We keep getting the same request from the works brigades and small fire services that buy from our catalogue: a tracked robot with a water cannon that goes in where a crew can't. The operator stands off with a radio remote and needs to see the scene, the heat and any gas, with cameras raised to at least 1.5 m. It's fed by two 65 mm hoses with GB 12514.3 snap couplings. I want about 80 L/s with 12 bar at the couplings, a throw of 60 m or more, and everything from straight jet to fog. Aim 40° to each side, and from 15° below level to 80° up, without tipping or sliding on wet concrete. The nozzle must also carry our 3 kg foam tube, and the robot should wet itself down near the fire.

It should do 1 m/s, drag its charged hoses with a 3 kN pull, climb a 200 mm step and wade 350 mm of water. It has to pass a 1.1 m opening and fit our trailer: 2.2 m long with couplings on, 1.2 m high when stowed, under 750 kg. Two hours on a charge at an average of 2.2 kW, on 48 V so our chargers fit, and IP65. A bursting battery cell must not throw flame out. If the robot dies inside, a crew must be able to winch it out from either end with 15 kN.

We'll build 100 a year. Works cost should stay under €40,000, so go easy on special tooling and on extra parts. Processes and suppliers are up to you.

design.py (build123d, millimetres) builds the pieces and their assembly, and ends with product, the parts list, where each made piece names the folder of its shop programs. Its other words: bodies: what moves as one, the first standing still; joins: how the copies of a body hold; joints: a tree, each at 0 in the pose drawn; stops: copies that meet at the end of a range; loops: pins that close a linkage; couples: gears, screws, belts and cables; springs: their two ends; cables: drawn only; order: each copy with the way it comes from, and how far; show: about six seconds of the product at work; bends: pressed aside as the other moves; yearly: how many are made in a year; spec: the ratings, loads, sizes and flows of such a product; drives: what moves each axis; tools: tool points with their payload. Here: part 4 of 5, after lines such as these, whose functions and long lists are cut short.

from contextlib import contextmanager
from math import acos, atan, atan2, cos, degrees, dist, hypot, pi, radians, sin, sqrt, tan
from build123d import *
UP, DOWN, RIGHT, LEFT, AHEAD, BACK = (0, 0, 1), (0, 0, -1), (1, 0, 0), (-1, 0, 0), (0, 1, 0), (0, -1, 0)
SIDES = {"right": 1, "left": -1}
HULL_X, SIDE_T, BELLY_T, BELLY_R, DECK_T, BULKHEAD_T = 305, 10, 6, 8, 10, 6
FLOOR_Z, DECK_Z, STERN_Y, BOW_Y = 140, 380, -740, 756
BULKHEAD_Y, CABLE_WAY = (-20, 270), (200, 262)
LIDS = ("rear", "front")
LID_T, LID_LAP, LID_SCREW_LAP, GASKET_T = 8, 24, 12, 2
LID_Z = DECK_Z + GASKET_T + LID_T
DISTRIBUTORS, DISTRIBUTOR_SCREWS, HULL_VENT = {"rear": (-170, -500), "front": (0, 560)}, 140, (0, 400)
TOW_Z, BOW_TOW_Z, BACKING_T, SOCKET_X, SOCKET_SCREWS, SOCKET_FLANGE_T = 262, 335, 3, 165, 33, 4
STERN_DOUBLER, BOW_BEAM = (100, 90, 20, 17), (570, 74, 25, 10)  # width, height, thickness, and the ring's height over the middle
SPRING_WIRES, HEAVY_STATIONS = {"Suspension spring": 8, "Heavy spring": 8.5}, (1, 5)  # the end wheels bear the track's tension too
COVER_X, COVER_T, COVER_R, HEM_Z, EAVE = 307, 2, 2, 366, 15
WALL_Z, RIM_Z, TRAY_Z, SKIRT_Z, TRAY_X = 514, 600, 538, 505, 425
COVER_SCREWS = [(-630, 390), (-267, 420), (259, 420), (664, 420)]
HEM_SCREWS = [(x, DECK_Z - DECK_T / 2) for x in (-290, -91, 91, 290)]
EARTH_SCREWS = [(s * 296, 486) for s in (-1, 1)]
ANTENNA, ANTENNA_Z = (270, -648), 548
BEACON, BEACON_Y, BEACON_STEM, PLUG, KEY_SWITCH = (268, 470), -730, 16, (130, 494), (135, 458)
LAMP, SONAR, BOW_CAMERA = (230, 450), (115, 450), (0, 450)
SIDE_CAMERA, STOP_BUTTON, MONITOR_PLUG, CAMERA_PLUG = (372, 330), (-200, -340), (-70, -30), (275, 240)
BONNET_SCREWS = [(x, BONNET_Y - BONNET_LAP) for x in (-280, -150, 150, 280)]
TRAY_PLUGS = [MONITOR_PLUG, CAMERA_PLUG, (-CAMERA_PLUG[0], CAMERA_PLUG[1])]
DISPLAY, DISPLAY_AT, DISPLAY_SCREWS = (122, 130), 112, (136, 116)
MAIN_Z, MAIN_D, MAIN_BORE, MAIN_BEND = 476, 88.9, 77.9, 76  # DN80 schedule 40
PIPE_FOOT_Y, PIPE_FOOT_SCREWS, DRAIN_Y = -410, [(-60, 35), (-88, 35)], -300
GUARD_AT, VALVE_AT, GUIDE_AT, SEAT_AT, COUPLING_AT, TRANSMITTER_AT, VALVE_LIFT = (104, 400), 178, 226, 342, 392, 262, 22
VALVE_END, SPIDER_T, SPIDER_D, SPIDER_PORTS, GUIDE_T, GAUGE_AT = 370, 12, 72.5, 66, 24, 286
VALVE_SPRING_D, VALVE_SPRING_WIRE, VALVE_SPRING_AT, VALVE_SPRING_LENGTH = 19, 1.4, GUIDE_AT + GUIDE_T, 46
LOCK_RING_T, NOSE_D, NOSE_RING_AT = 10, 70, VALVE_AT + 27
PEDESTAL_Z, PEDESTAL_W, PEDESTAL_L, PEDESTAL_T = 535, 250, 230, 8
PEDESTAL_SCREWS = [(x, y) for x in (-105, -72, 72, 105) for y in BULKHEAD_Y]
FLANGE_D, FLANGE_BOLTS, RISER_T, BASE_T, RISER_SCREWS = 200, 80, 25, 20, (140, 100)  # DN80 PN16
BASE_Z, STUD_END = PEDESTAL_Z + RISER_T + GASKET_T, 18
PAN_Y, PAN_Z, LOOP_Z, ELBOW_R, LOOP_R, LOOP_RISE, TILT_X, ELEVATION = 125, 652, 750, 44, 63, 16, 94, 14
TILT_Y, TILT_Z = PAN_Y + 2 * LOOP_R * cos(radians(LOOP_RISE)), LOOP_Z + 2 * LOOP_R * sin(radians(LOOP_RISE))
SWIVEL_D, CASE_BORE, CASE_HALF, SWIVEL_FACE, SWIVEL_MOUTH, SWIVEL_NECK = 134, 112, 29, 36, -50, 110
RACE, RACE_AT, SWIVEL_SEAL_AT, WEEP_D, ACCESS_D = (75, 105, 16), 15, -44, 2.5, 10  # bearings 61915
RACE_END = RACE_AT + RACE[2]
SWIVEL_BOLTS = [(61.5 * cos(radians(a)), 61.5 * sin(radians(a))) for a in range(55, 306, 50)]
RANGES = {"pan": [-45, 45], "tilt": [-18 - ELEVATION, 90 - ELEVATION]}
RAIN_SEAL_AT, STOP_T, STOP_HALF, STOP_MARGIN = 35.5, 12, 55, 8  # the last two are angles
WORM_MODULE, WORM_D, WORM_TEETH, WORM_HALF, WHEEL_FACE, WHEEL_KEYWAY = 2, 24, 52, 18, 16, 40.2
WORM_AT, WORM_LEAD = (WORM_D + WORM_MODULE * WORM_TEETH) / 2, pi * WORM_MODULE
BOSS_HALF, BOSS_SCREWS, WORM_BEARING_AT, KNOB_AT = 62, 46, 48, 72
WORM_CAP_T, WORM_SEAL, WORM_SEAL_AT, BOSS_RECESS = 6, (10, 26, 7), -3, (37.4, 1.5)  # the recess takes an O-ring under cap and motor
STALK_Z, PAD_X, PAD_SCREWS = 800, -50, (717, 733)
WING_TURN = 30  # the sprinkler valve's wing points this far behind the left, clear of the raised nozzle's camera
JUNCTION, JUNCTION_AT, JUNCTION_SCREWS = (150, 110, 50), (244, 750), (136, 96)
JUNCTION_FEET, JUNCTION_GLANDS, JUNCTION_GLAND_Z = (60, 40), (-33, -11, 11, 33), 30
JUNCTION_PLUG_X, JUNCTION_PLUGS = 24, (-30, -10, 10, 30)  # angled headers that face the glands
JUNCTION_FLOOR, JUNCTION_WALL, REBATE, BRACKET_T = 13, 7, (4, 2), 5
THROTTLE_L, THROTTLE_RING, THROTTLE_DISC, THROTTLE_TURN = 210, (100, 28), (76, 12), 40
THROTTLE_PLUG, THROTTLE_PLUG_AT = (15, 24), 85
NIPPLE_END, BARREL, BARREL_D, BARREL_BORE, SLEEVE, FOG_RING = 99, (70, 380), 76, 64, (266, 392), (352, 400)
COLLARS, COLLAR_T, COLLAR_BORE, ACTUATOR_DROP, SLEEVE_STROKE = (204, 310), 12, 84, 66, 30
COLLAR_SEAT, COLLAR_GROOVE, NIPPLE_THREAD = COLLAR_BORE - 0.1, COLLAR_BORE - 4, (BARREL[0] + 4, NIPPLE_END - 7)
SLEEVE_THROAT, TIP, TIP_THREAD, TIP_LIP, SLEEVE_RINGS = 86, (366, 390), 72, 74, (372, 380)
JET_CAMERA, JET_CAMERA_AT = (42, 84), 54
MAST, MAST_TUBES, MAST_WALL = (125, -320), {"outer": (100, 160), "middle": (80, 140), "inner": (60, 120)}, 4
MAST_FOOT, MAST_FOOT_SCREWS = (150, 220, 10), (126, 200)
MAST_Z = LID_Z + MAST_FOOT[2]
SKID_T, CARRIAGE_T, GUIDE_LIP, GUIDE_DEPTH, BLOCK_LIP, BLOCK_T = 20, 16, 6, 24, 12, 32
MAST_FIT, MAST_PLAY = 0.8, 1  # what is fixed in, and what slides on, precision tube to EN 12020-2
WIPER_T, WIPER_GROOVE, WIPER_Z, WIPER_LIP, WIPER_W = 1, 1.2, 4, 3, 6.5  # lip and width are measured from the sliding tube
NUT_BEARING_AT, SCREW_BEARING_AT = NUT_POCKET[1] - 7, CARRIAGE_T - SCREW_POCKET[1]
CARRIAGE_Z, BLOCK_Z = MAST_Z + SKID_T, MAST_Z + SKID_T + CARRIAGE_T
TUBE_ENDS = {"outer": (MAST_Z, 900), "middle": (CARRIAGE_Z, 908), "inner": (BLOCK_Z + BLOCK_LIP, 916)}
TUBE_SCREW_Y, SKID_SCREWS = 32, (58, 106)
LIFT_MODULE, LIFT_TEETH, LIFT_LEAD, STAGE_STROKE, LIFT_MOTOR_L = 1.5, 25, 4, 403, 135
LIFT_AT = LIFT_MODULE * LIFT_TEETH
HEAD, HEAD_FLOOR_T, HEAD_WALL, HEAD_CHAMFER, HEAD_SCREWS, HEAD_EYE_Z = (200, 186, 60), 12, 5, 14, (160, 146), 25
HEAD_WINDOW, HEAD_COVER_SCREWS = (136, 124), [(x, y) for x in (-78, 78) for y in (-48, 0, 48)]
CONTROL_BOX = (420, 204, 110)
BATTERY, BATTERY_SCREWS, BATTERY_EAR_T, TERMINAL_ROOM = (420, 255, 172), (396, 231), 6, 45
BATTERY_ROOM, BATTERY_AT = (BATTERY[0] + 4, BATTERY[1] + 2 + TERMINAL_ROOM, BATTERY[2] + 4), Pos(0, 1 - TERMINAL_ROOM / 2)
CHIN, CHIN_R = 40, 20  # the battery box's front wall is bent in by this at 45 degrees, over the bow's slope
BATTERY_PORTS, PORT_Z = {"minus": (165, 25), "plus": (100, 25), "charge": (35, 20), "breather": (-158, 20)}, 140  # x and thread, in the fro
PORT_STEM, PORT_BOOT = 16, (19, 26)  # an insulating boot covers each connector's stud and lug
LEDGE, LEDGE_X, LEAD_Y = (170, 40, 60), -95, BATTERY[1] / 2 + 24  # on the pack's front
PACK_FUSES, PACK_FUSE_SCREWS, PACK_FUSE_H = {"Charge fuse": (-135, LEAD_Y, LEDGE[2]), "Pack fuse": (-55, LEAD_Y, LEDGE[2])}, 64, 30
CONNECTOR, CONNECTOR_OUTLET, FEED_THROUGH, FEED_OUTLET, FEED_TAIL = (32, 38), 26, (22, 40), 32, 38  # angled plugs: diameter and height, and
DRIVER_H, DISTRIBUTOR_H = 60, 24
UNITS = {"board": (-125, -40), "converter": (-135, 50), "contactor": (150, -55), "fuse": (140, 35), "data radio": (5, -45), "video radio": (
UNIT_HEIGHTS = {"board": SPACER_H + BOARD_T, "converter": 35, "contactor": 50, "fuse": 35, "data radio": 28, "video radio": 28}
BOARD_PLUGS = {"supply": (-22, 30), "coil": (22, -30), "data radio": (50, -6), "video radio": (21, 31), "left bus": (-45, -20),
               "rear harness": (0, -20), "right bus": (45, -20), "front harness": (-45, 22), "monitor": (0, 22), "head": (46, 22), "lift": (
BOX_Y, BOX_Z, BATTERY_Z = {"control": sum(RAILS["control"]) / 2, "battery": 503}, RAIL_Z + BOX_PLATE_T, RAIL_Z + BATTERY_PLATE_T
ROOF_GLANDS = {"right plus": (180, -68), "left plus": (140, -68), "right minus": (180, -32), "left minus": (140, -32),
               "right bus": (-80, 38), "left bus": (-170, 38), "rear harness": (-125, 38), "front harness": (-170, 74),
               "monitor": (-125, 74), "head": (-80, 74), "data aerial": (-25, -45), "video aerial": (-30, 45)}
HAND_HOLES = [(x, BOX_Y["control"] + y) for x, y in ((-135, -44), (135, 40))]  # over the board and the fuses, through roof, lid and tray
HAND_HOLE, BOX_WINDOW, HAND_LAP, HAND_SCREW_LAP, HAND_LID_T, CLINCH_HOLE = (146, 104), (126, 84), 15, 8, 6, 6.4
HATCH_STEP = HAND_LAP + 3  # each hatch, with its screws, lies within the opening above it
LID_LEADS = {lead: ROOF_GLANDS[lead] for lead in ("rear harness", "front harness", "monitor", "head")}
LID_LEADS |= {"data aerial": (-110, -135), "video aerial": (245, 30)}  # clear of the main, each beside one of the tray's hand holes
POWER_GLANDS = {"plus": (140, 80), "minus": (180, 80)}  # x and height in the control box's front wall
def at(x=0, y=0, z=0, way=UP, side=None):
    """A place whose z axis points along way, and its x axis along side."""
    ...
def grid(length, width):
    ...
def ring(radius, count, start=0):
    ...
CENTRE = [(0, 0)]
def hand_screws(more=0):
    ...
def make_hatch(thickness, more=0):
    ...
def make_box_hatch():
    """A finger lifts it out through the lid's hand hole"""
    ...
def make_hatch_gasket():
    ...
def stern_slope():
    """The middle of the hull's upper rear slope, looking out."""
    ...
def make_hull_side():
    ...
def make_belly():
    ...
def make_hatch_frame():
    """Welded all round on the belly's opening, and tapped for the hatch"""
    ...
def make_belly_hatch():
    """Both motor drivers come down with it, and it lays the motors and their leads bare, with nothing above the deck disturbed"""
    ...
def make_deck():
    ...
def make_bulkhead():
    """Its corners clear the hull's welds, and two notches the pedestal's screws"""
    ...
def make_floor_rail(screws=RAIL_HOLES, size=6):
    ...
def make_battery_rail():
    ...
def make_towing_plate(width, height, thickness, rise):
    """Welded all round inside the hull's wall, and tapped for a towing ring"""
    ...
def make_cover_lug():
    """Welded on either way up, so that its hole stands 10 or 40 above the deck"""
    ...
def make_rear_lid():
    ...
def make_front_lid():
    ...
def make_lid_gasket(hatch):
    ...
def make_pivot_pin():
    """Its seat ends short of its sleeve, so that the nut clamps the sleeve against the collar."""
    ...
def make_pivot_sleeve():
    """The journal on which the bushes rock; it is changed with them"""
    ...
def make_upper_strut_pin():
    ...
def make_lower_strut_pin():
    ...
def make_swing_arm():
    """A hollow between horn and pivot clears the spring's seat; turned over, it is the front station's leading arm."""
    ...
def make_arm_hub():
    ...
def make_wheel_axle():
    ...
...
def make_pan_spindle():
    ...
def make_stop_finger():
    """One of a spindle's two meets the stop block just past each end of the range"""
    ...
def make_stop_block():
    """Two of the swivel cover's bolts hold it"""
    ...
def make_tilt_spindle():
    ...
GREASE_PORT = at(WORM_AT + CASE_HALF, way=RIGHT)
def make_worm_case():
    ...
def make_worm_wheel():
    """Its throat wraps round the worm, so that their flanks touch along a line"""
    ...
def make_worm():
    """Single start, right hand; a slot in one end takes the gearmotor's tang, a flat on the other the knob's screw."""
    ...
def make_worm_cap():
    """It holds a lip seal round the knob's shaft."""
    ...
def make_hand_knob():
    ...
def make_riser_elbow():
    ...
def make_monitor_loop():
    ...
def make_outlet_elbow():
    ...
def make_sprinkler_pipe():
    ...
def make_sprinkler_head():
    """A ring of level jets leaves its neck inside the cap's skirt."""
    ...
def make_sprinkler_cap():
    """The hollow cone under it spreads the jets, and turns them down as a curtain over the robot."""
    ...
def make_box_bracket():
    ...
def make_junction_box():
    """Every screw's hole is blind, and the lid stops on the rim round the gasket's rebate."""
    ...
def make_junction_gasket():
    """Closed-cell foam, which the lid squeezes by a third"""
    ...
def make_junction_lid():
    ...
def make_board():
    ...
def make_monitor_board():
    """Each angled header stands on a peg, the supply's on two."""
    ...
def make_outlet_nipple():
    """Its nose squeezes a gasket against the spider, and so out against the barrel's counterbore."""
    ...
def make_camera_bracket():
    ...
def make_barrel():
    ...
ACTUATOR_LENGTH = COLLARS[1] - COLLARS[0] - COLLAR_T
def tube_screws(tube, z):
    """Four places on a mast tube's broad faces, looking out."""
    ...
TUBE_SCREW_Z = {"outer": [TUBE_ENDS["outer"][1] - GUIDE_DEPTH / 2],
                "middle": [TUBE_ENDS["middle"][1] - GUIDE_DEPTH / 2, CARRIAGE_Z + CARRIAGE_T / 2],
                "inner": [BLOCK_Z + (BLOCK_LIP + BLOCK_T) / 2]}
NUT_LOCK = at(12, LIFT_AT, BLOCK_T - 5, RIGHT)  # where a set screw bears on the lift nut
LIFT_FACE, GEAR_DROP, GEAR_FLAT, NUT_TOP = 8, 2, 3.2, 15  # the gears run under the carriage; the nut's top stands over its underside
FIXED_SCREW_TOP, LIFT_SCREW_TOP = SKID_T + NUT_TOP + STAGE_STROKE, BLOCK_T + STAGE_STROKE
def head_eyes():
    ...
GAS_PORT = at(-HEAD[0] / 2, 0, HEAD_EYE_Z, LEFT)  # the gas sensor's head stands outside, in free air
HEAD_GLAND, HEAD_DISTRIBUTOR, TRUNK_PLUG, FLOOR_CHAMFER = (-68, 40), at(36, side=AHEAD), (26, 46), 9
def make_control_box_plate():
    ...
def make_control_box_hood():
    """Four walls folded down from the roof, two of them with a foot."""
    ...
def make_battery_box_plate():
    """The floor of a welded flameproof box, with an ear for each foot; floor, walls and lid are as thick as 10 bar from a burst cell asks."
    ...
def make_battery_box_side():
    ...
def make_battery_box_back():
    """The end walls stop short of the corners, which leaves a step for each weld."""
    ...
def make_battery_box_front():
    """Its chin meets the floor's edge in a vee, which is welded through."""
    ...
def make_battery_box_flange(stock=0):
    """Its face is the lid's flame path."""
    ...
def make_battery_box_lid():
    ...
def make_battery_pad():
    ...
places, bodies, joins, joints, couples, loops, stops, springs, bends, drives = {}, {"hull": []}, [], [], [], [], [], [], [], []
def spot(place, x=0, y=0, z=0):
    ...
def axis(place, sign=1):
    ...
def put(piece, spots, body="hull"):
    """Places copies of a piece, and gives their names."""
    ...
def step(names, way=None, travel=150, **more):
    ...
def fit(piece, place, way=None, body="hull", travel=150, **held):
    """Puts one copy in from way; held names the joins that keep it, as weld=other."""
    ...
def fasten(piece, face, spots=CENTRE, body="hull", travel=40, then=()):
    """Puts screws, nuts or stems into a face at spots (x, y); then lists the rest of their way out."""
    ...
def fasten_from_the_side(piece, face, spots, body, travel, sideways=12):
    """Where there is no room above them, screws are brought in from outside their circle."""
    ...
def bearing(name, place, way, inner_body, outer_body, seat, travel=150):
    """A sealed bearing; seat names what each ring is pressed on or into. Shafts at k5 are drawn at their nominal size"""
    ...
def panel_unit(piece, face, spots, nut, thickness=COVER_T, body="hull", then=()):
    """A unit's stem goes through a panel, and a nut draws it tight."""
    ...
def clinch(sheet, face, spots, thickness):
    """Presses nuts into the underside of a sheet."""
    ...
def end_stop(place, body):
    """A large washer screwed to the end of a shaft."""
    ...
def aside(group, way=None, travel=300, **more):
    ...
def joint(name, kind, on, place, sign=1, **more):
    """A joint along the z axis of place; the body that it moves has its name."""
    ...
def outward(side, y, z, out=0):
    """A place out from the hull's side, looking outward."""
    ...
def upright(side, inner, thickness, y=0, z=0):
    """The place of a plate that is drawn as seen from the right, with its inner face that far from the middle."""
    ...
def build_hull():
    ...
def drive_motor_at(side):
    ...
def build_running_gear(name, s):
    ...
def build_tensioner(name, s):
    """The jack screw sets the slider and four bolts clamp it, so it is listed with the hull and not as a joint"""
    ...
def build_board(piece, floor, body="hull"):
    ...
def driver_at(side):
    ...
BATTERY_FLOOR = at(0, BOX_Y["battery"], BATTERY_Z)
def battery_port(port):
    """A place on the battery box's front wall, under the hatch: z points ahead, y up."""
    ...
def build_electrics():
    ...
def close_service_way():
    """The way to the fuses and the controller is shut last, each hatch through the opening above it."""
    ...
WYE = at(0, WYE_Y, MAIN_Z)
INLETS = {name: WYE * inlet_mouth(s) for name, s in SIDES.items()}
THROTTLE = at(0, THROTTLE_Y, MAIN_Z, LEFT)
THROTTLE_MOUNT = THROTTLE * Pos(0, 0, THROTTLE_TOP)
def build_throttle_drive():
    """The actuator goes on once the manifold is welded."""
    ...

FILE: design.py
def build_manifold():
    with aside("manifold", UP):
        pipe = fit("Main pipe", at(0, 0, MAIN_Z))
        wye = fit("Wye", WYE, BACK, weld=pipe)
        for inlet in INLETS.values():
            fit("Inlet socket", inlet, axis(inlet), weld=wye)
        valve = put("Throttle body", [THROTTLE]) + put("Throttle disc", [THROTTLE], "throttle")
        step(valve, AHEAD)
        joins.append([valve[0], pipe, "weld"])
        elbow = fit("Main elbow", at(0, PAN_Y, MAIN_Z, AHEAD, UP), AHEAD, weld=valve[0])
        fit("Riser flange", at(0, PAN_Y, PEDESTAL_Z), UP, weld=elbow)
        fit("Pipe foot", at(0, PIPE_FOOT_Y, LID_Z), DOWN, weld=pipe)
        fasten("Drain valve", at(0, DRAIN_Y, MAIN_Z - MAIN_D / 2, DOWN))
        fit("Pedestal", at(0, PAN_Y, DECK_Z), DOWN)
        fasten("Cap screw M10x25", at(0, PAN_Y, PEDESTAL_Z - PEDESTAL_T, DOWN), grid(*RISER_SCREWS))
        build_throttle_drive()
    fasten("Cap screw M10x20", at(z=DECK_Z + PEDESTAL_T), PEDESTAL_SCREWS)
    fasten("Bolt M8x12", at(0, PIPE_FOOT_Y, LID_Z + 4), PIPE_FOOT_SCREWS, travel=150)


def build_cover():
    floor = at(z=TRAY_Z + COVER_T)
    with aside("cover", path=[[0, 0, 400]]):
        tray = fit("Tray floor", floor)
        clinch(tray, floor, BONNET_SCREWS, COVER_T)
        for centre in HAND_HOLES:
            clinch(tray, floor * Pos(*centre), hand_screws(HATCH_STEP), COVER_T)
        flanks = [fit("Cover flank", upright(s, HULL_X, COVER_T), DOWN, weld=tray) for s in SIDES.values()]
        rear = fit("Rear hood", at(), UP, travel=300, weld=[tray, *flanks])
        rims = [fit(f"{name.capitalize()} rim", at(), (s, 0, 0), weld=[tray, flank]) for (name, s), flank in zip(SIDES.items(), flanks)]
        clinch(rear, REAR_WALL, EARTH_SCREWS, COVER_T)
        for s in SIDES.values():
            fit("Antenna boss", at(s * ANTENNA[0], ANTENNA[1], ANTENNA_Z), UP, weld=rear)
        slope = hood_slope("rear")
        fit("Deck nameplate", slope * Pos(0, 210), axis(slope), glue=rear)
        fit("Rim nameplate", at(TRAY_X, 316, 569, RIGHT), RIGHT, glue=rims[0])
        fit("Display", slope * Pos(0, DISPLAY_AT, -COVER_T), axis(slope, -1))
        fasten("Button screw M4x8", slope * Pos(0, DISPLAY_AT), grid(*DISPLAY_SCREWS))
        fasten("Button screw M5x8", REAR_WALL, EARTH_SCREWS)
        for s in SIDES.values():
            beacon = at(s * BEACON[0], BEACON_Y, BEACON[1])
            step([put(f"Beacon {part}", [beacon])[0] for part in ("base", "lens", "cage")], BACK)
            for piece, depth in (("Backing washer", COVER_T), ("Panel nut M16", COVER_T + BACKING_T)):
                fasten(piece, REAR_WALL * at(s * BEACON[0], BEACON[1], -depth, DOWN))
            panel_unit("Sensor plug", REAR_WALL, [(s * PLUG[0], PLUG[1])], "Panel nut M16")
            panel_unit("Side camera", at(s * SIDE_CAMERA[0], SIDE_CAMERA[1], TRAY_Z, DOWN), CENTRE, "Panel nut M25")
        panel_unit("Key switch", REAR_WALL, [KEY_SWITCH], "Panel nut M16")
        panel_unit("Stop button", floor, [STOP_BUTTON], "Panel nut M25")
        panel_unit("Harness connector", floor, TRAY_PLUGS, "Panel nut M20")
    for s in SIDES.values():
        step(put("Button screw M6x10", [outward(s, *p, COVER_T) for p in COVER_SCREWS]), (s, 0, 0))
        fasten("Antenna", at(s * ANTENNA[0], ANTENNA[1], ANTENNA_Z))
    bonnet = floor * Pos(0, 0, COVER_T)
    with aside("bonnet", UP):
        front = fit("Front hood", at())
        fit("Bonnet floor", bonnet, BACK, weld=front)
        for piece, (x, z) in (("Headlamp", LAMP), ("Obstacle sensor", SONAR)):
            panel_unit(piece, FRONT_WALL, [(x, z), (-x, z)], "Panel nut M25")
        panel_unit("Bow camera", FRONT_WALL, [BOW_CAMERA], "Panel nut M25")
    fasten("Button screw M5x8", bonnet, BONNET_SCREWS)
    for wall in (REAR_WALL, FRONT_WALL):
        fasten("Button screw M4x10", wall, HEM_SCREWS)


def build_inlet(name):
    inlet, valve = INLETS[name], f"{name} check valve"
    out = axis(inlet)
    with aside(f"{name} inlet", out):
        fit("Inlet adapter", inlet)
        fit("Coupling guard", inlet * Pos(0, 0, GUARD_AT[0]), axis(inlet, -1))
        fit("Inlet gasket", inlet * Pos(0, 0, 14), axis(inlet, -1))
        fit("Lock ring", inlet * Pos(0, 0, VALVE_AT), out)
        fit("Adapter O-ring", inlet * Pos(0, 0, NOSE_RING_AT), out)
        body = fit("Valve body", inlet, out)
        guide = fit("Poppet guide", inlet * Pos(0, 0, GUIDE_AT), out, glue=body)  # retaining compound
        spring = fit("Valve spring", inlet * Pos(0, 0, VALVE_SPRING_AT), out)
        poppet = fit("Poppet", inlet, out, valve)
        with aside(f"{name} valve seat", out):
            seat = fit("Valve seat", inlet)
            fit("Seat O-ring", inlet * Pos(0, 0, VALVE_END - 2), axis(inlet, -1))
        fit("Inlet gasket", inlet * Pos(0, 0, COUPLING_AT + 22), out)
        with aside(f"{name} coupling", out):
            fit("Hose coupling", inlet * Pos(0, 0, COUPLING_AT))
            fit("Coupling guard", inlet * Pos(0, 0, GUARD_AT[1]), axis(inlet, -1))
    fasten("Pressure transmitter", inlet * at(0, -45, TRANSMITTER_AT, BACK))
    fasten("Drip valve", inlet * DRIP_PORT)
    fasten("Button screw M6x10", inlet * GAUGE_PORT)  # it plugs the port for the test gauge
    fasten("Air vent" if name == "left" else "Port plug", inlet * at(0, 48, TRANSMITTER_AT, AHEAD))
    joint(valve, "slide", "hull", inlet * Pos(0, 0, GUIDE_AT), -1, range=[0, VALVE_LIFT], holds_by="load")
    stops.extend([{"joint": valve, "at": 0, "between": [poppet, seat]}, {"joint": valve, "at": VALVE_LIFT, "between": [poppet, guide]}])
    springs.append({"copy": spring, "from": ["hull", spot(inlet, z=VALVE_SPRING_AT)], "to": [valve, spot(inlet, z=VALVE_SPRING_AT + VALVE_SPRING_LENGTH)]})


def on_mast(z, y=0):
    return at(MAST[0], MAST[1] + y, z)


HEAD_AT = on_mast(TUBE_ENDS["inner"][1] + HEAD_FLOOR_T)

def build_mast():
    middle, top = "mast lift", "mast top"

    def screw_tube(tube, level, body, piece="Countersunk screw M4x10"):
        for place in tube_screws(tube, TUBE_SCREW_Z[tube][level]):
            fasten(piece, on_mast(0) * place, body=body)

    def fit_guide(tube, body):
        with aside(f"{tube} mast guide", DOWN, 550):
            guide = fit(f"{tube.capitalize()} mast guide", on_mast(TUBE_ENDS[tube][1]), body=body)
            for place in tube_screws(tube, TUBE_SCREW_Z[tube][0]):  # knurled inserts, pressed in hot
                fit("Insert M4", on_mast(0) * place * Pos(0, 0, -MAST_WALL - MAST_FIT / 2), axis(place), body, press=guide)
            fit(f"{tube.capitalize()} mast wiper", on_mast(TUBE_ENDS[tube][1] + WIPER_Z - WIPER_GROOVE / 2), UP, body)

    with aside("mast", UP):
        inner = fit("Inner mast tube", on_mast(TUBE_ENDS["inner"][0]), body=top)
        fit("Head floor", on_mast(TUBE_ENDS["inner"][1]), UP, top, weld=inner)
        fit_guide("middle", middle)
        with aside("lift screw", DOWN, 550):
            fit("Mast block", on_mast(BLOCK_Z), body=top)
            lift_nut = fit("Lift nut", on_mast(BLOCK_Z + BLOCK_T, LIFT_AT), UP, top)
            fasten("Set screw M4x10", on_mast(BLOCK_Z) * NUT_LOCK * Pos(0, 0, 10), body=top)
            lift_screw = fit("Lift screw", on_mast(BLOCK_Z, LIFT_AT), DOWN, "lift screw", 500)
            end_stop(on_mast(BLOCK_Z + LIFT_SCREW_TOP, LIFT_AT), "lift screw")
        screw_tube("inner", 0, top)
        fit("Middle mast tube", on_mast(CARRIAGE_Z), DOWN, middle, 550)
        screw_tube("middle", 0, middle, "Countersunk screw M4x8")
        with aside("mast carriage", DOWN, 550):
            carriage = fit("Mast carriage", on_mast(CARRIAGE_Z), body=middle)
            bearing("Nut bearing", on_mast(CARRIAGE_Z + NUT_BEARING_AT, -LIFT_AT), DOWN, "climbing nut", middle, (None, carriage))
            fit("Bore circlip 37", on_mast(CARRIAGE_Z + NUT_BEARING_AT - 1.5, -LIFT_AT), DOWN, middle)
            bearing("Screw bearing", on_mast(CARRIAGE_Z + SCREW_BEARING_AT, LIFT_AT), UP, "lift screw", middle, (lift_screw, carriage))
            fit("Bore circlip 28", on_mast(CARRIAGE_Z + SCREW_BEARING_AT + 8, LIFT_AT), UP, middle)
            motor = put("Lift motor", [on_mast(BLOCK_Z)], middle) + put("Lift motor shaft", [on_mast(BLOCK_Z)], "lift motor")
            step(motor, UP)
            fasten("Cap screw M4x16", on_mast(CARRIAGE_Z + 6) * at(way=DOWN), ring(17, 2), middle)
            nut = fit("Climbing nut", on_mast(CARRIAGE_Z, -LIFT_AT) * Rot(0, 0, 180), DOWN, "climbing nut")
            fit("Circlip 25", on_mast(CARRIAGE_Z + 12, -LIFT_AT), UP, "climbing nut")
            pinion = fit("Lift gear", on_mast(CARRIAGE_Z - GEAR_DROP), DOWN, "lift motor")
            fasten("Set screw M4x6", on_mast(CARRIAGE_Z - GEAR_DROP) * at(GEAR_FLAT + 6, 0, -1.5 * LIFT_FACE, RIGHT), body="lift motor")
            fixed_screw = fit("Fixed screw", on_mast(MAST_Z, -LIFT_AT), UP)
            middle_stop = end_stop(on_mast(MAST_Z + FIXED_SCREW_TOP, -LIFT_AT), "hull")
        screw_tube("middle", 1, middle)
        fit("Circlip 12", on_mast(CARRIAGE_Z + SCREW_BEARING_AT - 1, LIFT_AT), DOWN, "lift screw")
        gear_at = on_mast(CARRIAGE_Z - GEAR_DROP, LIFT_AT) * Rot(0, 0, 180)
        gear = fit("Lift gear", gear_at, DOWN, "lift screw")
        fasten("Set screw M4x6", gear_at * at(GEAR_FLAT + 6, 0, -1.5 * LIFT_FACE, RIGHT), body="lift screw")
        fit_guide("outer", "hull")
        skid = fit("Mast skid", on_mast(MAST_Z), DOWN, middle)
        fasten("Cap screw M4x16", on_mast(MAST_Z + 12) * at(way=DOWN), grid(*SKID_SCREWS), middle)
        with aside("mast base", DOWN, 550):
            foot = fit("Mast foot", on_mast(MAST_Z))
            fit("Outer mast tube", on_mast(MAST_Z), UP, weld=foot)
        screw_tube("outer", 0, "hull", "Countersunk screw M4x8")
        fasten("Cap screw M6x16", on_mast(LID_Z + 6.5, -LIFT_AT) * at(way=DOWN))
        fasten("Gland M16", HEAD_AT * at(*HEAD_GLAND, -HEAD_FLOOR_T, DOWN), body=top)
        fasten("Gland M12", HEAD_AT, body=top)
        fit("Head distributor", HEAD_AT * HEAD_DISTRIBUTOR, UP, top)
        fasten("Cap screw M4x10", HEAD_AT * HEAD_DISTRIBUTOR * Pos(0, 0, 3), ring(DISTRIBUTOR_SCREWS / 2, 2), top)
        with aside("head shell", UP):
            fit("Head shell", HEAD_AT, body=top)
            for piece, port in zip(("Head camera", "Head camera", "Thermal camera", "Gas sensor"), (*head_eyes(), GAS_PORT)):
                panel_unit(piece, HEAD_AT * port, CENTRE, "Panel nut M25", HEAD_WALL, top)
        fasten("Cap screw M5x20", HEAD_AT * at(0, 0, -HEAD_FLOOR_T, DOWN), grid(*HEAD_SCREWS), top)
        cover = HEAD_AT * Pos(0, 0, HEAD[2] + COVER_T)
        fit("Head cover", cover, UP, top)
        fasten("Button screw M4x10", cover, HEAD_COVER_SCREWS, top)
    fasten("Cap screw M8x20", on_mast(MAST_Z), grid(*MAST_FOOT_SCREWS), travel=250, then=[(200, 0, 0)])
    joint(middle, "slide", "hull", on_mast(CARRIAGE_Z), range=[0, STAGE_STROKE])
    joint(top, "slide", middle, on_mast(BLOCK_Z), range=[0, STAGE_STROKE])
    for name, y in (("climbing nut", -LIFT_AT), ("lift motor", 0), ("lift screw", LIFT_AT)):
        joint(name, "hinge", middle, on_mast(CARRIAGE_Z, y))
    couples.extend([{"follows": "climbing nut", "drive": middle, "ratio": 360 / LIFT_LEAD, "between": [nut, fixed_screw]},
                    {"follows": "lift motor", "drive": "climbing nut", "ratio": -1, "between": [pinion, nut]},
                    {"follows": "lift screw", "drive": "lift motor", "ratio": -1, "between": [gear, pinion]},
                    {"follows": top, "drive": "lift screw", "ratio": LIFT_LEAD / 360, "between": [lift_nut, lift_screw], "left": True}])
    stops.extend([{"joint": middle, "at": 0, "between": [skid, foot]}, {"joint": middle, "at": STAGE_STROKE, "between": [nut, middle_stop]}])
    drives.append({"joint": middle, "by": motor, "rated": 800, "peak": 1100, "speed": 15})  # peak: at the bridge's 3.5 A; the screws lock themselves


PAN = at(0, PAN_Y, PAN_Z, UP, BACK)  # the swivels: z along the flow, x toward the worm
TILT = at(TILT_X, TILT_Y, TILT_Z, LEFT, UP)
JET = at(0, TILT_Y, TILT_Z, (0, cos(radians(ELEVATION)), sin(radians(ELEVATION))), LEFT)  # z along the jet, y up
JUNCTION_BOX = at(PAD_X - BRACKET_T, *JUNCTION_AT, LEFT, BACK)


def build_swivel(name, place, spindle, carrier):
    """A spindle's stop fingers, and all that goes on from its wet end."""
    upstream = axis(place, -1)
    for end, s in zip(RANGES[name], (-1, 1)):
        finger = place * Rot(0, 0, 180 + end + s * (STOP_HALF + STOP_MARGIN))
        fit("Stop finger", finger * Pos(0, 0, SWIVEL_FACE + STOP_T), axis(finger * at(way=RIGHT)), name, 15, weld=spindle)
    fit("Swivel O-ring", place * Pos(0, 0, RAIN_SEAL_AT), upstream, name)
    fit("Swivel cover", place, upstream, carrier)
    bearing("Swivel bearing", place * Pos(0, 0, RACE_AT), upstream, name, carrier, (spindle, None))
    fit("Swivel key", place * at(35, way=RIGHT, side=UP), axis(place * at(way=RIGHT)), name)
    wheel = fit("Worm wheel", place, upstream, name)
    bearing("Swivel bearing", place * Pos(0, 0, -RACE_END), upstream, name, carrier, (spindle, None))
    fit("Circlip 75", place * Pos(0, 0, -RACE_END - 2.55), upstream, name)
    fit("Worm case", place, upstream, carrier)
    fasten_from_the_side("Bolt M5x16", place * Pos(0, 0, SWIVEL_FACE), SWIVEL_BOLTS[:2] + SWIVEL_BOLTS[4:], carrier, 16.2)
    block = place * Pos(0, 0, SWIVEL_FACE + STOP_T)
    fit("Stop block", block, axis(place * at(way=LEFT)), carrier, 40)
    fasten_from_the_side("Bolt M5x30", block, SWIVEL_BOLTS[2:4], carrier, 30.2)
    return wheel


def build_worm_drive(name, place, wheel, carrier, motor_side):
    worm_at, body = place * at(WORM_AT, way=(0, motor_side, 0)), f"{name} worm"
    worm = put("Worm", [worm_at], body)
    step(worm, axis(worm_at), lead=WORM_LEAD, at=spot(worm_at))
    for end in (worm_at, worm_at * at(way=DOWN)):
        bearing("Worm bearing", end * Pos(0, 0, WORM_BEARING_AT), axis(end), body, carrier, (worm[0], None))
    motor_at, cap_at = worm_at * Pos(0, 0, BOSS_HALF), worm_at * at(0, 0, -BOSS_HALF, DOWN)
    motor = put("Monitor motor", [motor_at], carrier) + put("Monitor motor shaft", [motor_at], body)
    for face in (motor_at, cap_at):
        fit("Worm O-ring", face * Pos(0, 0, -BOSS_RECESS[1] / 2), axis(face), carrier)
    step(motor, axis(motor_at))
    with aside(f"{name} worm cap", axis(cap_at), 100):
        cap = fit("Worm cap", cap_at, body=carrier)
        fit("Worm seal", cap_at * Pos(0, 0, WORM_SEAL_AT), axis(cap_at, -1), carrier, press=cap)
    for face, thickness in ((motor_at, 5), (cap_at, WORM_CAP_T)):
        fasten("Cap screw M4x12", face * Pos(0, 0, thickness), grid(BOSS_SCREWS, BOSS_SCREWS), carrier, 170)
    fasten("Grease nipple", place * GREASE_PORT, body=carrier)
    knob_at = worm_at * at(0, 0, -KNOB_AT, DOWN)
    fit("Hand knob", knob_at, axis(knob_at), body)
    fasten("Set screw M4x6", knob_at * at(10, 0, 9, RIGHT), body=body)
    joint(body, "hinge", carrier, worm_at)
    couples.append({"follows": body, "drive": name, "ratio": -WORM_TEETH, "between": [worm[0], wheel]})
    drives.append({"joint": name, "by": motor, "rated": 80, "peak": 100, "speed": 11})  # peak: at the bridge's 3.5 A; the worm locks itself


def build_nozzle():
    out, back, sleeve = axis(JET), axis(JET, -1), "nozzle sleeve"
    with aside("nozzle", out, 100):
        fit("Barrel", JET, body="tilt")
        with aside("nozzle stem", back, 400):
            fit("Nozzle stem", JET, body="tilt")
            fit("Nozzle spider", JET * Pos(0, 0, NIPPLE_END + GASKET_T), back, "tilt")
            fasten("Lock nut M10", JET * at(0, 0, NIPPLE_END + GASKET_T, DOWN), body="tilt")
        fit("Inlet gasket", JET * Pos(0, 0, NIPPLE_END), back, "tilt")
        fit("Barrel collar", JET * Pos(0, 0, COLLARS[0]), out, "tilt", 250)
        with aside(sleeve, out, 200):
            fit("Nozzle sleeve", JET, body=sleeve)
            fit("Fog ring", JET, out, sleeve)
            fit("Sleeve collar", JET * Pos(0, 0, COLLARS[1]), back, sleeve)
        with aside("nozzle tip", out, 100):
            fit("Nozzle tip", JET, body="tilt")
            for z in SLEEVE_RINGS:
                fit("Sleeve O-ring", JET * Pos(0, 0, z), out, "tilt")
        fit("Baffle", JET, out, "tilt")
        for z, body in zip(COLLARS, ("tilt", sleeve)):
            for s in (-1, 1):
                fasten("Set screw M5x8", JET * at(s * (COLLAR_GROOVE / 2 + 8), 0, z + COLLAR_T / 2, (s, 0, 0)), body=body)
        mount = JET * Pos(0, -ACTUATOR_DROP, COLLARS[0] + COLLAR_T)
        actuator = put("Nozzle actuator", [mount], "tilt") + put("Actuator rod", [mount], sleeve)
        step(actuator, axis(JET * at(way=BACK)))
        fasten("Cap screw M6x25", mount * at(0, 0, -COLLAR_T, DOWN), body="tilt", travel=27)
        fasten("Cap screw M6x25", mount * Pos(0, 0, ACTUATOR_LENGTH + COLLAR_T), body=sleeve, travel=27)
    joint(sleeve, "slide", "tilt", JET * Pos(0, 0, COLLARS[1]), range=[0, SLEEVE_STROKE])
    drives.append({"joint": sleeve, "by": actuator, "rated": 500, "peak": 750, "speed": 6})  # its screw locks itself


def build_monitor():
    joint("pan", "hinge", "hull", PAN, range=RANGES["pan"])
    joint("tilt", "hinge", "pan", TILT, -1, range=RANGES["tilt"], after={"throttle": THROTTLE_TURN})  # it goes below 15 degrees up only with the throttle turned
    fit("Monitor base", PAN * Pos(0, 0, BASE_Z - PAN_Z))
    fit("Swivel seal", PAN * Pos(0, 0, SWIVEL_SEAL_AT), UP)
    with aside("monitor loop", UP):
        spindle = fit("Pan spindle", PAN, body="pan")
        elbow = fit("Riser elbow", at(0, PAN_Y, LOOP_Z), UP, "pan", weld=spindle)
        loop_at = at(TILT_X - SWIVEL_MOUTH, (PAN_Y + TILT_Y) / 2, (LOOP_Z + TILT_Z) / 2) * Rot(LOOP_RISE, 0, 0)
        loop = fit("Monitor loop", loop_at, RIGHT, "pan", weld=elbow)
        fit("Swivel flange", TILT, LEFT, "pan", weld=loop)
        fit("Swivel seal", TILT * Pos(0, 0, SWIVEL_SEAL_AT), LEFT, "pan")
        wheel = build_swivel("pan", PAN, spindle, "hull")
    fasten("Cap screw M5x16", PAN * at(0, 0, -SWIVEL_FACE, DOWN), SWIVEL_BOLTS, travel=80)
    build_worm_drive("pan", PAN, wheel, "hull", 1)
    with aside("outlet", LEFT):
        spindle = fit("Tilt spindle", TILT, body="tilt")
        elbow = fit("Outlet elbow", at(0, TILT_Y, TILT_Z, LEFT, axis(JET)), LEFT, "tilt", weld=spindle)
        nipple = fit("Outlet nipple", JET, axis(JET), "tilt", weld=elbow)
        bracket_at = JET * Pos(0, 0, JET_CAMERA_AT) * Rot(0, 0, degrees(atan2(JET_CAMERA[1], JET_CAMERA[0])))
        fit("Camera bracket", bracket_at, axis(JET), "tilt", weld=nipple)
        wheel = build_swivel("tilt", TILT, spindle, "pan")
        panel_unit("Jet camera", JET * Pos(0, 0, JET_CAMERA_AT), [JET_CAMERA], "Panel nut M16", 4, "tilt")
    fasten_from_the_side("Bolt M5x16", TILT * at(0, 0, -SWIVEL_FACE, DOWN), SWIVEL_BOLTS, "pan", 16.2)
    build_worm_drive("tilt", TILT, wheel, "pan", -1)
    build_nozzle()
    stalk = at(0, PAN_Y, STALK_Z) * Rot(0, 0, WING_TURN)
    plug_at = stalk * at(0, 0, 40, LEFT)
    valve = put("Sprinkler valve", [stalk], "pan") + put("Sprinkler valve handle", [plug_at], "sprinkler valve")
    step(valve, UP)
    joint("sprinkler valve", "hinge", "pan", plug_at, holds_by=valve)
    fit("Sprinkler pipe", stalk * Pos(0, 0, 66), UP, "pan")
    for piece in ("Sprinkler head", "Sprinkler cap"):
        fit(piece, stalk * Pos(0, 0, 122), UP, "pan")
    with aside("junction box", LEFT):
        fit("Box bracket", at(PAD_X, *JUNCTION_AT, RIGHT), body="pan")
        fit("Junction box", JUNCTION_BOX, LEFT, "pan")
        fasten("Cap screw M4x12", JUNCTION_BOX * at(0, 0, -BRACKET_T, DOWN), grid(*JUNCTION_FEET), "pan")
    step(put("Cap screw M6x12", [at(PAD_X - BRACKET_T, PAN_Y, z, LEFT) for z in PAD_SCREWS], "pan"), LEFT)
    build_board("Monitor board", JUNCTION_BOX * Pos(0, 0, JUNCTION_FLOOR), "pan")
    fasten("Gland M12", JUNCTION_BOX * at(JUNCTION[0] / 2, way=RIGHT), [(y, JUNCTION_GLAND_Z) for y in JUNCTION_GLANDS], "pan")
    fasten("Gland M12", JUNCTION_BOX * at(-JUNCTION[0] / 2, 0, JUNCTION_GLAND_Z, LEFT), body="pan")
    fit("Junction gasket", JUNCTION_BOX * Pos(0, 0, JUNCTION[2] - REBATE[1]), LEFT, "pan")
    lid_at = JUNCTION_BOX * Pos(0, 0, JUNCTION[2] + 4)
    fit("Junction lid", lid_at, LEFT, "pan")
    fasten("Button screw M4x10", lid_at, grid(*JUNCTION_SCREWS), "pan")


def mount_monitor():
    """It is built and pressure-tested on the bench, and comes off its studs as one unit."""
    flange, bolts = at(0, PAN_Y, BASE_Z + BASE_T), ring(FLANGE_BOLTS, 8, 22.5)
    fasten("Stud M16x60", flange * Pos(0, 0, STUD_END), bolts, travel=100)
    fit("Flange gasket", at(0, PAN_Y, BASE_Z - GASKET_T), UP)
    with aside("monitor", UP):
        build_monitor()
    fasten_from_the_side("Nut M16", flange, bolts, "hull", STUD_END + 0.5, 90)


build_hull()
for side_name, side_sign in SIDES.items():
    build_tensioner(side_name, side_sign)
    build_running_gear(side_name, side_sign)
build_electrics()
build_manifold()
build_cover()
for side_name in SIDES:
    build_inlet(side_name)
build_mast()
mount_monitor()
close_service_way()


# ---------------------------------------------------------------- cables

cables = []


def laid(d, *corners, body="hull"):
    """The points of a straight run, with each corner bent at 3.3 diameters."""
    corners = [Vector(c) for c in corners]
    ways = [(b - a).normalized() for a, b in zip(corners, corners[1:])]
    points = [(corners[0], ways[0])]
    for corner, before, after in zip(corners[1:], ways, ways[1:]):
        leg = 3.3 * d * tan(radians(before.get_angle(after)) / 2)
        points += [(corner - before * leg, before), (corner + after * leg, after)]
    return [(body, point, way) for point, way in points + [(corners[-1], ways[-1])]]


def hung(body, *points):
    """The points of a free loop, which takes its direction from their neighbours."""
    return [(body, Vector(point), None) for point in points]


def coiled(x, y, radius, low, high, turns, carriers):
    """A spiral cord that rises from one body to the last of carriers."""
    count, quarters = 4 * turns, ring(1, 4)
    return [(carriers[k * len(carriers) // (count + 1)], Vector(x, y, low + (high - low) * k / count) + Vector(quarters[k % 4]) * radius,
             Vector(*quarters[(k + 1) % 4], (high - low) / (2 * pi * radius * turns))) for k in range(count + 1)]


def cable(d, *stretches, colour="black"):
    points, through = [point for stretch in stretches for point in stretch], []
    for k, (body, point, way) in enumerate(points):
        way = (point - points[k - 1][1]).normalized() + (points[k + 1][1] - point).normalized() if way is None else way
        through.append([body, [round(c, 2) for c in point], [round(c, 4) for c in way.normalized()]])
    cables.append({"d": d, "finish": f"{colour} rubber", "through": through})


def wire(d, *corners, body="hull", colour="black"):
    cable(d, laid(d, *corners, body=body), colour=colour)


def arch(d, start, height, *more, **how):
    """A cable that rises from start, runs level by way of (x, y) places, and drops to the last point."""
    wire(d, start, *[(*p[:2], height) for p in (start, *more)], more[-1], **how)


def terminal(unit, x=0, y=0):
    return UNITS[unit][0] + x, BOX_Y["control"] + UNITS[unit][1] + y, BOX_Z + UNIT_HEIGHTS[unit]


def risen(lead, unit="board"):
    """The corners from a lead's terminal in the control box up to its gland in the roof."""
    x, y = ROOF_GLANDS[lead][0], BOX_Y["control"] + ROOF_GLANDS[lead][1]
    top = BOX_Z + UNIT_HEIGHTS[unit]
    if unit == "board":
        plug, level = terminal(unit, *BOARD_PLUGS[lead]), BOX_Z + (48 if BOARD_PLUGS[lead][1] > 0 else 66)
        return [plug, (*plug[:2], level), (x, y, level)]
    return [(x, y + 34, top), (x, y + 34, top + 19), (x, y, top + 46)] if unit == "fuse" else [(x, y, top)]


def lead_out(d, lead, height, *more, unit="board", **how):
    """A cable that leaves the control box, runs level by way of (x, y) places, and drops to the last point."""
    start = risen(lead, unit)
    wire(d, *start, *[(*p[:2], height) for p in (start[-1], *more)], more[-1], **how)


def socket(place, number):
    return spot(place, 26 * (number % 4 - 1.5), 20 * (number // 4 - 0.5), DISTRIBUTOR_H)


def angled_plug(x, y, panel, toward):
    """Where the cable leaves a bulkhead connector's upper plug, which is turned toward a place (x, y)."""
    return tuple(Vector(x, y, panel + FEED_OUTLET) + (Vector(*toward) - Vector(x, y)).normalized() * FEED_THROUGH[0] / 2)


def through_lid(d, lead, toward, unit="board", via=()):
    """Lays a lead from the control box, by way of (x, y) places, to its connector in the lid; gives the first two corners of the harness that is plugged in there."""
    start, plug = risen(lead, unit), (LID_LEADS[lead][0], BOX_Y["control"] + LID_LEADS[lead][1])
    wire(d, *start, *[(*p, 328) for p in (start[-1][:2], *via, plug) if via], (*plug, LID_Z - FEED_TAIL))
    return [angled_plug(*plug, LID_Z, toward), (*toward, LID_Z + FEED_OUTLET)]


def wire_hull():
    def round_the_box(port, side_x, low, z):
        """A lead drops from its angled plug, and runs back beside the battery box with slack to pull the plug."""
        x, y, top = spot(battery_port(port), 0, -CONNECTOR[0] / 2, CONNECTOR_OUTLET)
        return [(x, y, top), (x, y, low), (side_x, y, low), (side_x, 400, z), (side_x, 220, z)]

    def in_the_box(d, *corners, **how):
        """A lead in the terminal room, by its corners (x, z)."""
        wire(d, *[spot(pack, x, LEAD_Y, z) for x, z in corners], **how)

    pack, boot, fuse_z = BATTERY_FLOOR * BATTERY_AT, PORT_BOOT[0] / 2, LEDGE[2] + PACK_FUSE_H / 2
    charge_x, main_x = [place[0] for place in PACK_FUSES.values()]
    for d, x in ((8, charge_x), (12, main_x)):
        wire(d, *[spot(pack, x, y, fuse_z) for y in (BATTERY[1] / 2, LEAD_Y - 13)], colour="red")
    for port, colour, start in (("plus", "red", (main_x + PACK_FUSE_SCREWS / 2 - 7, fuse_z)), ("minus", "black", (LEDGE_X + LEDGE[0] / 2, (CHIN + LEDGE[2]) / 2))):
        x, z = POWER_GLANDS[port][0], BOX_Z + POWER_GLANDS[port][1]
        in_the_box(12, start, *[(BATTERY_PORTS[port][0], level) for level in (start[1], PORT_Z - boot)], colour=colour)
        end = terminal("fuse", x - UNITS["fuse"][0], 20)
        wire(12, *round_the_box(port, *((250, 238, z) if port == "plus" else (268, 254, CABLE_WAY[1]))), (x, 50, z), (*end[:2], z), end, colour=colour)
    in_the_box(8, (charge_x, LEDGE[2] + PACK_FUSE_H), (charge_x, PORT_Z), (BATTERY_PORTS["charge"][0] - boot, PORT_Z))
    wire(8, *round_the_box("charge", -250, 266, 278), (160, 100, 284), (160, -45, 284), (272, -75, 311), (272, -520, 311),
         *[spot(stern_slope(), SOCKET_X, 0, depth) for depth in (-33, -16)])
    arch(12, terminal("fuse", -35, -10), 255, terminal("contactor", -40, -2), colour="red")
    arch(7, terminal("fuse", -35, 21), 235, terminal("converter", 33, 6))
    arch(6, terminal("converter", -12), 225, terminal("board", *BOARD_PLUGS["supply"]))
    arch(4, terminal("board", *BOARD_PLUGS["coil"]), 245, terminal("contactor", -25, -15))
    for radio in ("data radio", "video radio"):
        arch(5, terminal("board", *BOARD_PLUGS[radio]), 220, terminal(radio, 10, 15))
    for name, s in SIDES.items():
        driver, motor = driver_at(s) * Pos(0, 0, DRIVER_H), drive_motor_at(s)
        lead_out(11, f"{name} plus", 342, spot(driver, -s * 22, -30), unit="contactor", colour="red")
        lead_out(11, f"{name} minus", 357, spot(driver, -s * 22, -60), unit="fuse")
        lead_out(6, f"{name} bus", 322, *([(10, -156), (10, -302)] if s > 0 else [(-240, -142)]), (s * 210, -340), spot(driver, -s * 2, 0))
        # The motor's leads lie in loops, long enough to lower the belly hatch by 100
        for d, start, turn_y, end in ((16, spot(driver, s * 22, 60), -550, spot(motor, 0, 78, 115)), (7, spot(driver, -s * 22, 60), -310, spot(motor, 0, 70, 185))):
            wire(d, start, (*start[:2], end[2]), (start[0], turn_y, end[2]), (end[0], turn_y, end[2]), end, colour="orange" if d == 16 else "green")


def wire_cover():
    rear, front = [at(*DISTRIBUTORS[hatch], LID_Z) for hatch in LIDS]

    def branch(box, number, height, *corners):
        start = socket(box, number)
        wire(6, start, (*start[:2], height), *corners)

    def to_wall(box, number, height, wall, x, z, stem):
        behind = spot(wall, x, z, -stem - 130)
        branch(box, number, height, *[(*behind[:2], height)] * (height != z), spot(wall, x, z, -stem - 40), spot(wall, x, z, -stem))

    end = socket(rear, 6)
    wire(10, *through_lid(10, "rear harness", (-250, -142)), (-250, -267, 455), (-250, -400, 455), (*end[:2], 455), end)
    to_wall(rear, 0, BEACON[1], REAR_WALL, -BEACON[0], BEACON[1], BEACON_STEM)
    to_wall(rear, 1, PLUG[1], REAR_WALL, -PLUG[0], PLUG[1], 14)
    to_wall(rear, 2, 540, REAR_WALL, *PLUG, 14)
    to_wall(rear, 3, 532, REAR_WALL, *KEY_SWITCH, 24)
    to_wall(rear, 7, 548, REAR_WALL, *BEACON, BEACON_STEM)
    branch(rear, 4, 470, (*STOP_BUTTON, 470), (*STOP_BUTTON, TRAY_Z + COVER_T - 30))
    display = spot(hood_slope("rear"), -DISPLAY[0] / 2 - 14, DISPLAY_AT, -COVER_T - 7)
    branch(rear, 5, display[2], (display[0] - 50, *display[1:]), display)
    x, end = ROOF_GLANDS["front harness"][0], socket(front, 1)
    wire(10, *through_lid(10, "front harness", (x, 200)), (x, 450, 455), (*end[:2], 455), end)
    for number, (x, z), stem in ((4, LAMP, 16), (5, SONAR, 30), (6, BOW_CAMERA, 16), (7, (-SONAR[0], SONAR[1]), 30), (3, (-LAMP[0], LAMP[1]), 16)):
        to_wall(front, number, z, FRONT_WALL, x, z, stem)
    for number, s in ((0, -1), (2, 1)):
        plug, camera, tray = (s * CAMERA_PLUG[0], CAMERA_PLUG[1]), (s * SIDE_CAMERA[0], SIDE_CAMERA[1]), TRAY_Z + COVER_T
        branch(front, number, 475, (*plug, 475), (*plug, tray - FEED_TAIL))
        wire(6, angled_plug(*plug, tray, camera), (*camera, tray + FEED_OUTLET), (*camera, TRAY_Z + 14))
    for radio, s, turn_y, via in (("data", -1, -360, [(-25, -315)]), ("video", 1, -220, [(-30, -80), (245, -80)])):
        x = s * ANTENNA[0]
        start = through_lid(6, f"{radio} aerial", (x, turn_y), f"{radio} radio", via)
        wire(6, *start, (x + s * 18, -560, 440), (x, ANTENNA[1], 500), (x, ANTENNA[1], ANTENNA_Z - 14))


def wire_mast():
    def head_socket(number):
        return socket(HEAD_AT * HEAD_DISTRIBUTOR, number)

    def to_unit(number, port, stem, *via):
        start = head_socket(number)
        wire(4, start, (*start[:2], roof), *[spot(HEAD_AT, *p) for p in via], *[spot(HEAD_AT * port, z=-stem - more) for more in (7, 0)], body=top)

    top, lane = "mast top", 20
    x, y, z = spot(HEAD_AT, *HEAD_GLAND)
    roof, trunk = z + 48, spot(HEAD_AT * HEAD_DISTRIBUTOR, HEAD_GLAND[1], TRUNK_PLUG[0] / 2, 34)
    start, rise = through_lid(9, "head", (-30, -106)), (MAST[0] - 64, MAST[1] - 20)
    lift, (gland_x, gland_y, level) = terminal("board", *BOARD_PLUGS["lift"]), risen("head")[-1]
    # The motor's pair leaves the cord's sheath under the gland
    arch(4, lift, level, (gland_x + 12, lift[1] + 35), (gland_x + 7, gland_y, BOX_Z + CONTROL_BOX[2] - 8), colour="orange")
    cable(9, laid(9, *start, *[(*p, start[1][2]) for p in ((lane, -160), (lane, -260), rise)], (*rise, 552)),
          coiled(x - 18, y, 28, 600, 830, 22, ("hull", "mast lift", top)), laid(9, (x, y, z - 38), (x, y, trunk[2]), trunk, body=top))
    to_unit(0, head_eyes()[0], 16, (0, -45, 36))
    to_unit(5, GAS_PORT, 15, (-30, -13, 48))
    to_unit(6, head_eyes()[1], 16, (-45, 44, 48))
    to_unit(2, head_eyes()[2], 16, (60, 44, 48))
    motor = on_mast(BLOCK_Z + LIFT_MOTOR_L)
    cable(6, laid(6, spot(motor, 8, -14), spot(motor, 8, -14, 5), body="mast lift"), coiled(*spot(motor, -3)[:2], 18, motor.position.Z + 40, z - 56, 24, ("mast lift", top)),
          laid(6, (*MAST, z - 15), (*MAST, roof + 7), (*head_socket(1)[:2], roof + 7), head_socket(1), body=top))

def wire_monitor():
    def from_box(side, plug, gland):
        corners = ((JUNCTION_PLUG_X + 10, plug, JUNCTION_GLAND_Z - 2), (48, plug, JUNCTION_GLAND_Z - 2), (58, gland, JUNCTION_GLAND_Z), (98, gland, JUNCTION_GLAND_Z))
        return laid(6, *[spot(JUNCTION_BOX, side * x, y, z) for x, y, z in corners], body="pan")

    def into(place, body):
        return laid(6, spot(place, z=6), spot(place), body=body)

    supply, tilt, pan, camera = [from_box(1, *pair) for pair in zip(JUNCTION_PLUGS, JUNCTION_GLANDS)]
    tray, beyond = TRAY_Z + COVER_T, (-45, MONITOR_PLUG[1])
    wire(6, *through_lid(6, "monitor", MONITOR_PLUG), (*MONITOR_PLUG, tray - FEED_TAIL))
    # The throttle's lead leaves the monitor cable's plug on the lid by a branch of its boot
    x, y, end = LID_LEADS["monitor"][0], BOX_Y["control"] + LID_LEADS["monitor"][1], spot(THROTTLE_MOUNT * THROTTLE_SOCKET, z=THROTTLE_PLUG[1])
    wire(5, (x, y, LID_Z + FEED_THROUGH[1]), (x, y, MAIN_Z), *[(along, end[1] - 27, MAIN_Z) for along in (x - 45, end[0])], end)
    cable(6, supply, hung("pan", (-74, 105, 714), (-52, 48, 702)), hung("hull", (-18, -8, 675), (20, -42, 636), (28, -44, 596), (-2, -33, 574)),
          laid(6, (*beyond, tray + FEED_OUTLET), angled_plug(*MONITOR_PLUG, tray, beyond)))
    cable(6, tilt, hung("pan", (-62, 105, 732), (-14, 46, 706), (24, 10, 660), (66, 3, 615), (101, 2, 607), (132, 10, 641), (138, 26, 684), (118, 42, 730), (98, 47, 785)),
          into(at(TILT_X, 47, TILT_Z + WORM_AT - 27.5, DOWN), "pan"))
    cable(6, pan, hung("pan", (-60, 105, 757), (-11, 72, 733), (32, 32, 694)),
          hung("hull", (81, 5, 648), (133, -15, 612), (185, -12, 584), (239, 30, 570), (281, 80, 592), (296, 110, 626), (294, 135, 669), (274, 130, 705), (232, 112, 714),
               (192, 130, 692), (174, 126, 660)), into(at(170, PAN_Y - WORM_AT + 27.5, PAN_Z, AHEAD), "hull"))
    cable(6, camera, hung("pan", (-85, 112, 800), (-88, 120, 850), (-80, 175, 878)), into(JET * at(*JET_CAMERA, JET_CAMERA_AT - 14, DOWN), "tilt"))
    cable(6, from_box(-1, 0, 0), hung("pan", (-76, 370, 725), (-68, 364, 664), (-42, 386, 630), (-14, 414, 654)), hung("tilt", (-4, 428, 705)),
          into(JET * at(0, -ACTUATOR_DROP - 30, COLLARS[0] + COLLAR_T, DOWN), "tilt"))
    for s, inlet in zip(SIDES.values(), INLETS.values()):
        loop = [(135, -797, 484), (148, -848, 460), (152, -880, 424), (150, -877, 377), (145, -845, 345), (140, -800, 340), (138, -772, 380), (142, -793, 428),
                (112, -797, 478), (58, -799, 481), (28, -803, 432), (48, -818, 378)]
        cable(6, into(REAR_WALL * Pos(s * PLUG[0], PLUG[1], 78) * at(way=DOWN), "hull"), hung("hull", *[(s * x, y, z) for x, y, z in loop]),
              into(inlet * at(0, -60, TRANSMITTER_AT - 11, DOWN), "hull"))
    cap, flange = stern_slope() * at(SOCKET_X, 0, 42, DOWN), stern_slope() * Pos(SOCKET_X, -34, SOCKET_FLANGE_T)
    cable(1.5, into(cap, "hull"), hung("hull", (160, -765, 345), (160, -775, 318), (163, -755, 320)), into(flange, "hull"), colour="grey")  # the cap's lanyard


wire_hull()
wire_cover()
wire_mast()
wire_monitor()


def copies(piece, shape):
    return [place * shape for place in places[piece]]


if __name__ == "__main__":
    assembly = Compound(children=[
        *copies("Belly", make_belly()),  # Belly
        *copies("Hull side", make_hull_side()),  # Hull side
        *copies("Bulkhead", make_bulkhead()),  # Bulkhead
        *copies("Deck", make_deck()),  # Deck
        *copies("Floor rail", make_floor_rail()),  # Floor rail
        *copies("Battery rail", make_battery_rail()),  # Battery rail
        *copies("Hatch frame", make_hatch_frame()),  # Hatch frame
        *copies("Stern doubler", make_towing_plate(*STERN_DOUBLER)),  # Stern doubler
        *copies("Bow beam", make_towing_plate(*BOW_BEAM)),  # Bow beam
        *copies("Cover lug", make_cover_lug()),  # Cover lug
        *copies("Pivot pin", make_pivot_pin()),  # Pivot pin
        *copies("Upper strut pin", make_upper_strut_pin()),  # Upper strut pin
        *copies("Roller axle", make_roller_axle()),  # Roller axle
        *copies("Plate post", make_plate_post()),  # Plate post
        *copies("Jack lug", make_jack_lug()),  # Jack lug
        *copies("Tensioner pad", make_tensioner_pad()),  # Tensioner pad
        *copies("Rear lid", make_rear_lid()),  # Rear lid
        *copies("Front lid", make_front_lid()),  # Front lid
        *copies("Belly hatch", make_belly_hatch()),  # Belly hatch
        *copies("Lid hatch", make_hatch(HAND_LID_T)),  # Lid hatch
        *copies("Hatch gasket", make_hatch_gasket()),  # Hatch gasket
        *copies("Rear lid gasket", make_lid_gasket("rear")),  # Rear lid gasket
        *copies("Front lid gasket", make_lid_gasket("front")),  # Front lid gasket
        *copies("Belly gasket", make_lid_gasket("belly")),  # Belly gasket
        *copies("Swing arm", make_swing_arm()),  # Swing arm
        *copies("Arm hub", make_arm_hub()),  # Arm hub
        *copies("Pivot sleeve", make_pivot_sleeve()),  # Pivot sleeve
        *copies("Wheel axle", make_wheel_axle()),  # Wheel axle
        *copies("Lower strut pin", make_lower_strut_pin()),  # Lower strut pin
        *copies("Suspension spring", make_suspension_spring(SPRING_WIRES["Suspension spring"])),  # Suspension spring
        *copies("Heavy spring", make_suspension_spring(SPRING_WIRES["Heavy spring"])),  # Heavy spring
        *copies("Spring seat", make_spring_seat()),  # Spring seat
        *copies("Road wheel", make_road_wheel()),  # Road wheel
        *copies("Idler wheel", make_idler_wheel()),  # Idler wheel
        *copies("Tyre", make_tyre()),  # Tyre
        *copies("Wheel cap", make_wheel_cap()),  # Wheel cap
        *copies("Top roller", make_top_roller()),  # Top roller
        *copies("Roller cap", make_roller_cap()),  # Roller cap
        *copies("Idler slider", make_idler_slider()),  # Idler slider
        *copies("Idler axle", make_idler_axle()),  # Idler axle
        *copies("Side plate", make_side_plate()),  # Side plate
        *copies("Drive housing", make_drive_housing()),  # Drive housing
        *copies("Bearing spacer", make_bearing_spacer()),  # Bearing spacer
        *copies("Seal cap", make_seal_cap()),  # Seal cap
        *copies("Sprocket shaft", make_sprocket_shaft()),  # Sprocket shaft
        *copies("Seal sleeve", make_seal_sleeve()),  # Seal sleeve
        *copies("Sprocket hub", make_sprocket_hub()),  # Sprocket hub
        *copies("Sprocket", make_sprocket()),  # Sprocket
        *copies("End washer", make_end_washer()),  # End washer
        *copies("Tray floor", make_tray_floor()),  # Tray floor
        *copies("Tray hatch", make_hatch(COVER_T, HATCH_STEP)),  # Tray hatch
        *copies("Bonnet floor", make_bonnet_floor()),  # Bonnet floor
        *copies("Cover flank", make_cover_flank()),  # Cover flank
        *copies("Rear hood", make_rear_hood()),  # Rear hood
        *copies("Front hood", make_front_hood()),  # Front hood
        *copies("Right rim", make_right_rim()),  # Right rim
        *copies("Left rim", make_left_rim()),  # Left rim
        *copies("Antenna boss", make_antenna_boss()),  # Antenna boss
        *copies("Deck nameplate", make_nameplate("deck")),  # Deck nameplate
        *copies("Rim nameplate", make_nameplate("rim")),  # Rim nameplate
        *copies("Socket nameplate", make_nameplate("socket")),  # Socket nameplate
        *copies("Control box plate", make_control_box_plate()),  # Control box plate
        *copies("Control box hood", make_control_box_hood()),  # Control box hood
        *copies("Box hatch", make_box_hatch()),  # Box hatch
        *copies("Battery box plate", make_battery_box_plate()),  # Battery box plate
        *copies("Battery box side", make_battery_box_side()),  # Battery box side
        *copies("Battery box back", make_battery_box_back()),  # Battery box back
        *copies("Battery box front", make_battery_box_front()),  # Battery box front
        *copies("Battery box flange", make_battery_box_flange()),  # Battery box flange
        *copies("Battery box lid", make_battery_box_lid()),  # Battery box lid
        *copies("Battery pad", make_battery_pad()),  # Battery pad
        *copies("Controller board", make_board()),  # Controller board
        *copies("Monitor board", make_monitor_board()),  # Monitor board
        *copies("Wye", make_wye()),  # Wye
        *copies("Main pipe", make_main_pipe()),  # Main pipe
        *copies("Riser flange", make_riser_flange()),  # Riser flange
        *copies("Pipe foot", make_pipe_foot()),  # Pipe foot
        *copies("Pedestal", make_pedestal()),  # Pedestal
        *copies("Flange gasket", make_flange_gasket()),  # Flange gasket
        *copies("Inlet socket", make_inlet_socket()),  # Inlet socket
        *copies("Inlet adapter", make_inlet_adapter()),  # Inlet adapter
        *copies("Lock ring", make_lock_ring()),  # Lock ring
        *copies("Valve body", make_valve_body()),  # Valve body
        *copies("Valve seat", make_valve_seat()),  # Valve seat
        *copies("Poppet", make_poppet()),  # Poppet
        *copies("Poppet guide", make_poppet_guide()),  # Poppet guide
        *copies("Valve spring", make_valve_spring()),  # Valve spring
        *copies("Inlet gasket", make_inlet_gasket()),  # Inlet gasket
        *copies("Monitor base", make_monitor_base()),  # Monitor base
        *copies("Swivel flange", make_swivel_flange()),  # Swivel flange
        *copies("Swivel cover", make_swivel_cover()),  # Swivel cover
        *copies("Worm case", make_worm_case()),  # Worm case
        *copies("Worm cap", make_worm_cap()),  # Worm cap
        *copies("Pan spindle", make_pan_spindle()),  # Pan spindle
        *copies("Stop finger", make_stop_finger()),  # Stop finger
        *copies("Stop block", make_stop_block()),  # Stop block
        *copies("Tilt spindle", make_tilt_spindle()),  # Tilt spindle
        *copies("Worm wheel", make_worm_wheel()),  # Worm wheel
        *copies("Worm", make_worm()),  # Worm
        *copies("Hand knob", make_hand_knob()),  # Hand knob
        *copies("Riser elbow", make_riser_elbow()),  # Riser elbow
        *copies("Monitor loop", make_monitor_loop()),  # Monitor loop
        *copies("Outlet elbow", make_outlet_elbow()),  # Outlet elbow
        *copies("Outlet nipple", make_outlet_nipple()),  # Outlet nipple
        *copies("Camera bracket", make_camera_bracket()),  # Camera bracket
        *copies("Box bracket", make_box_bracket()),  # Box bracket
        *copies("Junction box", make_junction_box()),  # Junction box
        *copies("Junction gasket", make_junction_gasket()),  # Junction gasket
        *copies("Junction lid", make_junction_lid()),  # Junction lid
        *copies("Sprinkler pipe", make_sprinkler_pipe()),  # Sprinkler pipe
        *copies("Sprinkler head", make_sprinkler_head()),  # Sprinkler head
        *copies("Sprinkler cap", make_sprinkler_cap()),  # Sprinkler cap
        *copies("Barrel", make_barrel()),  # Barrel
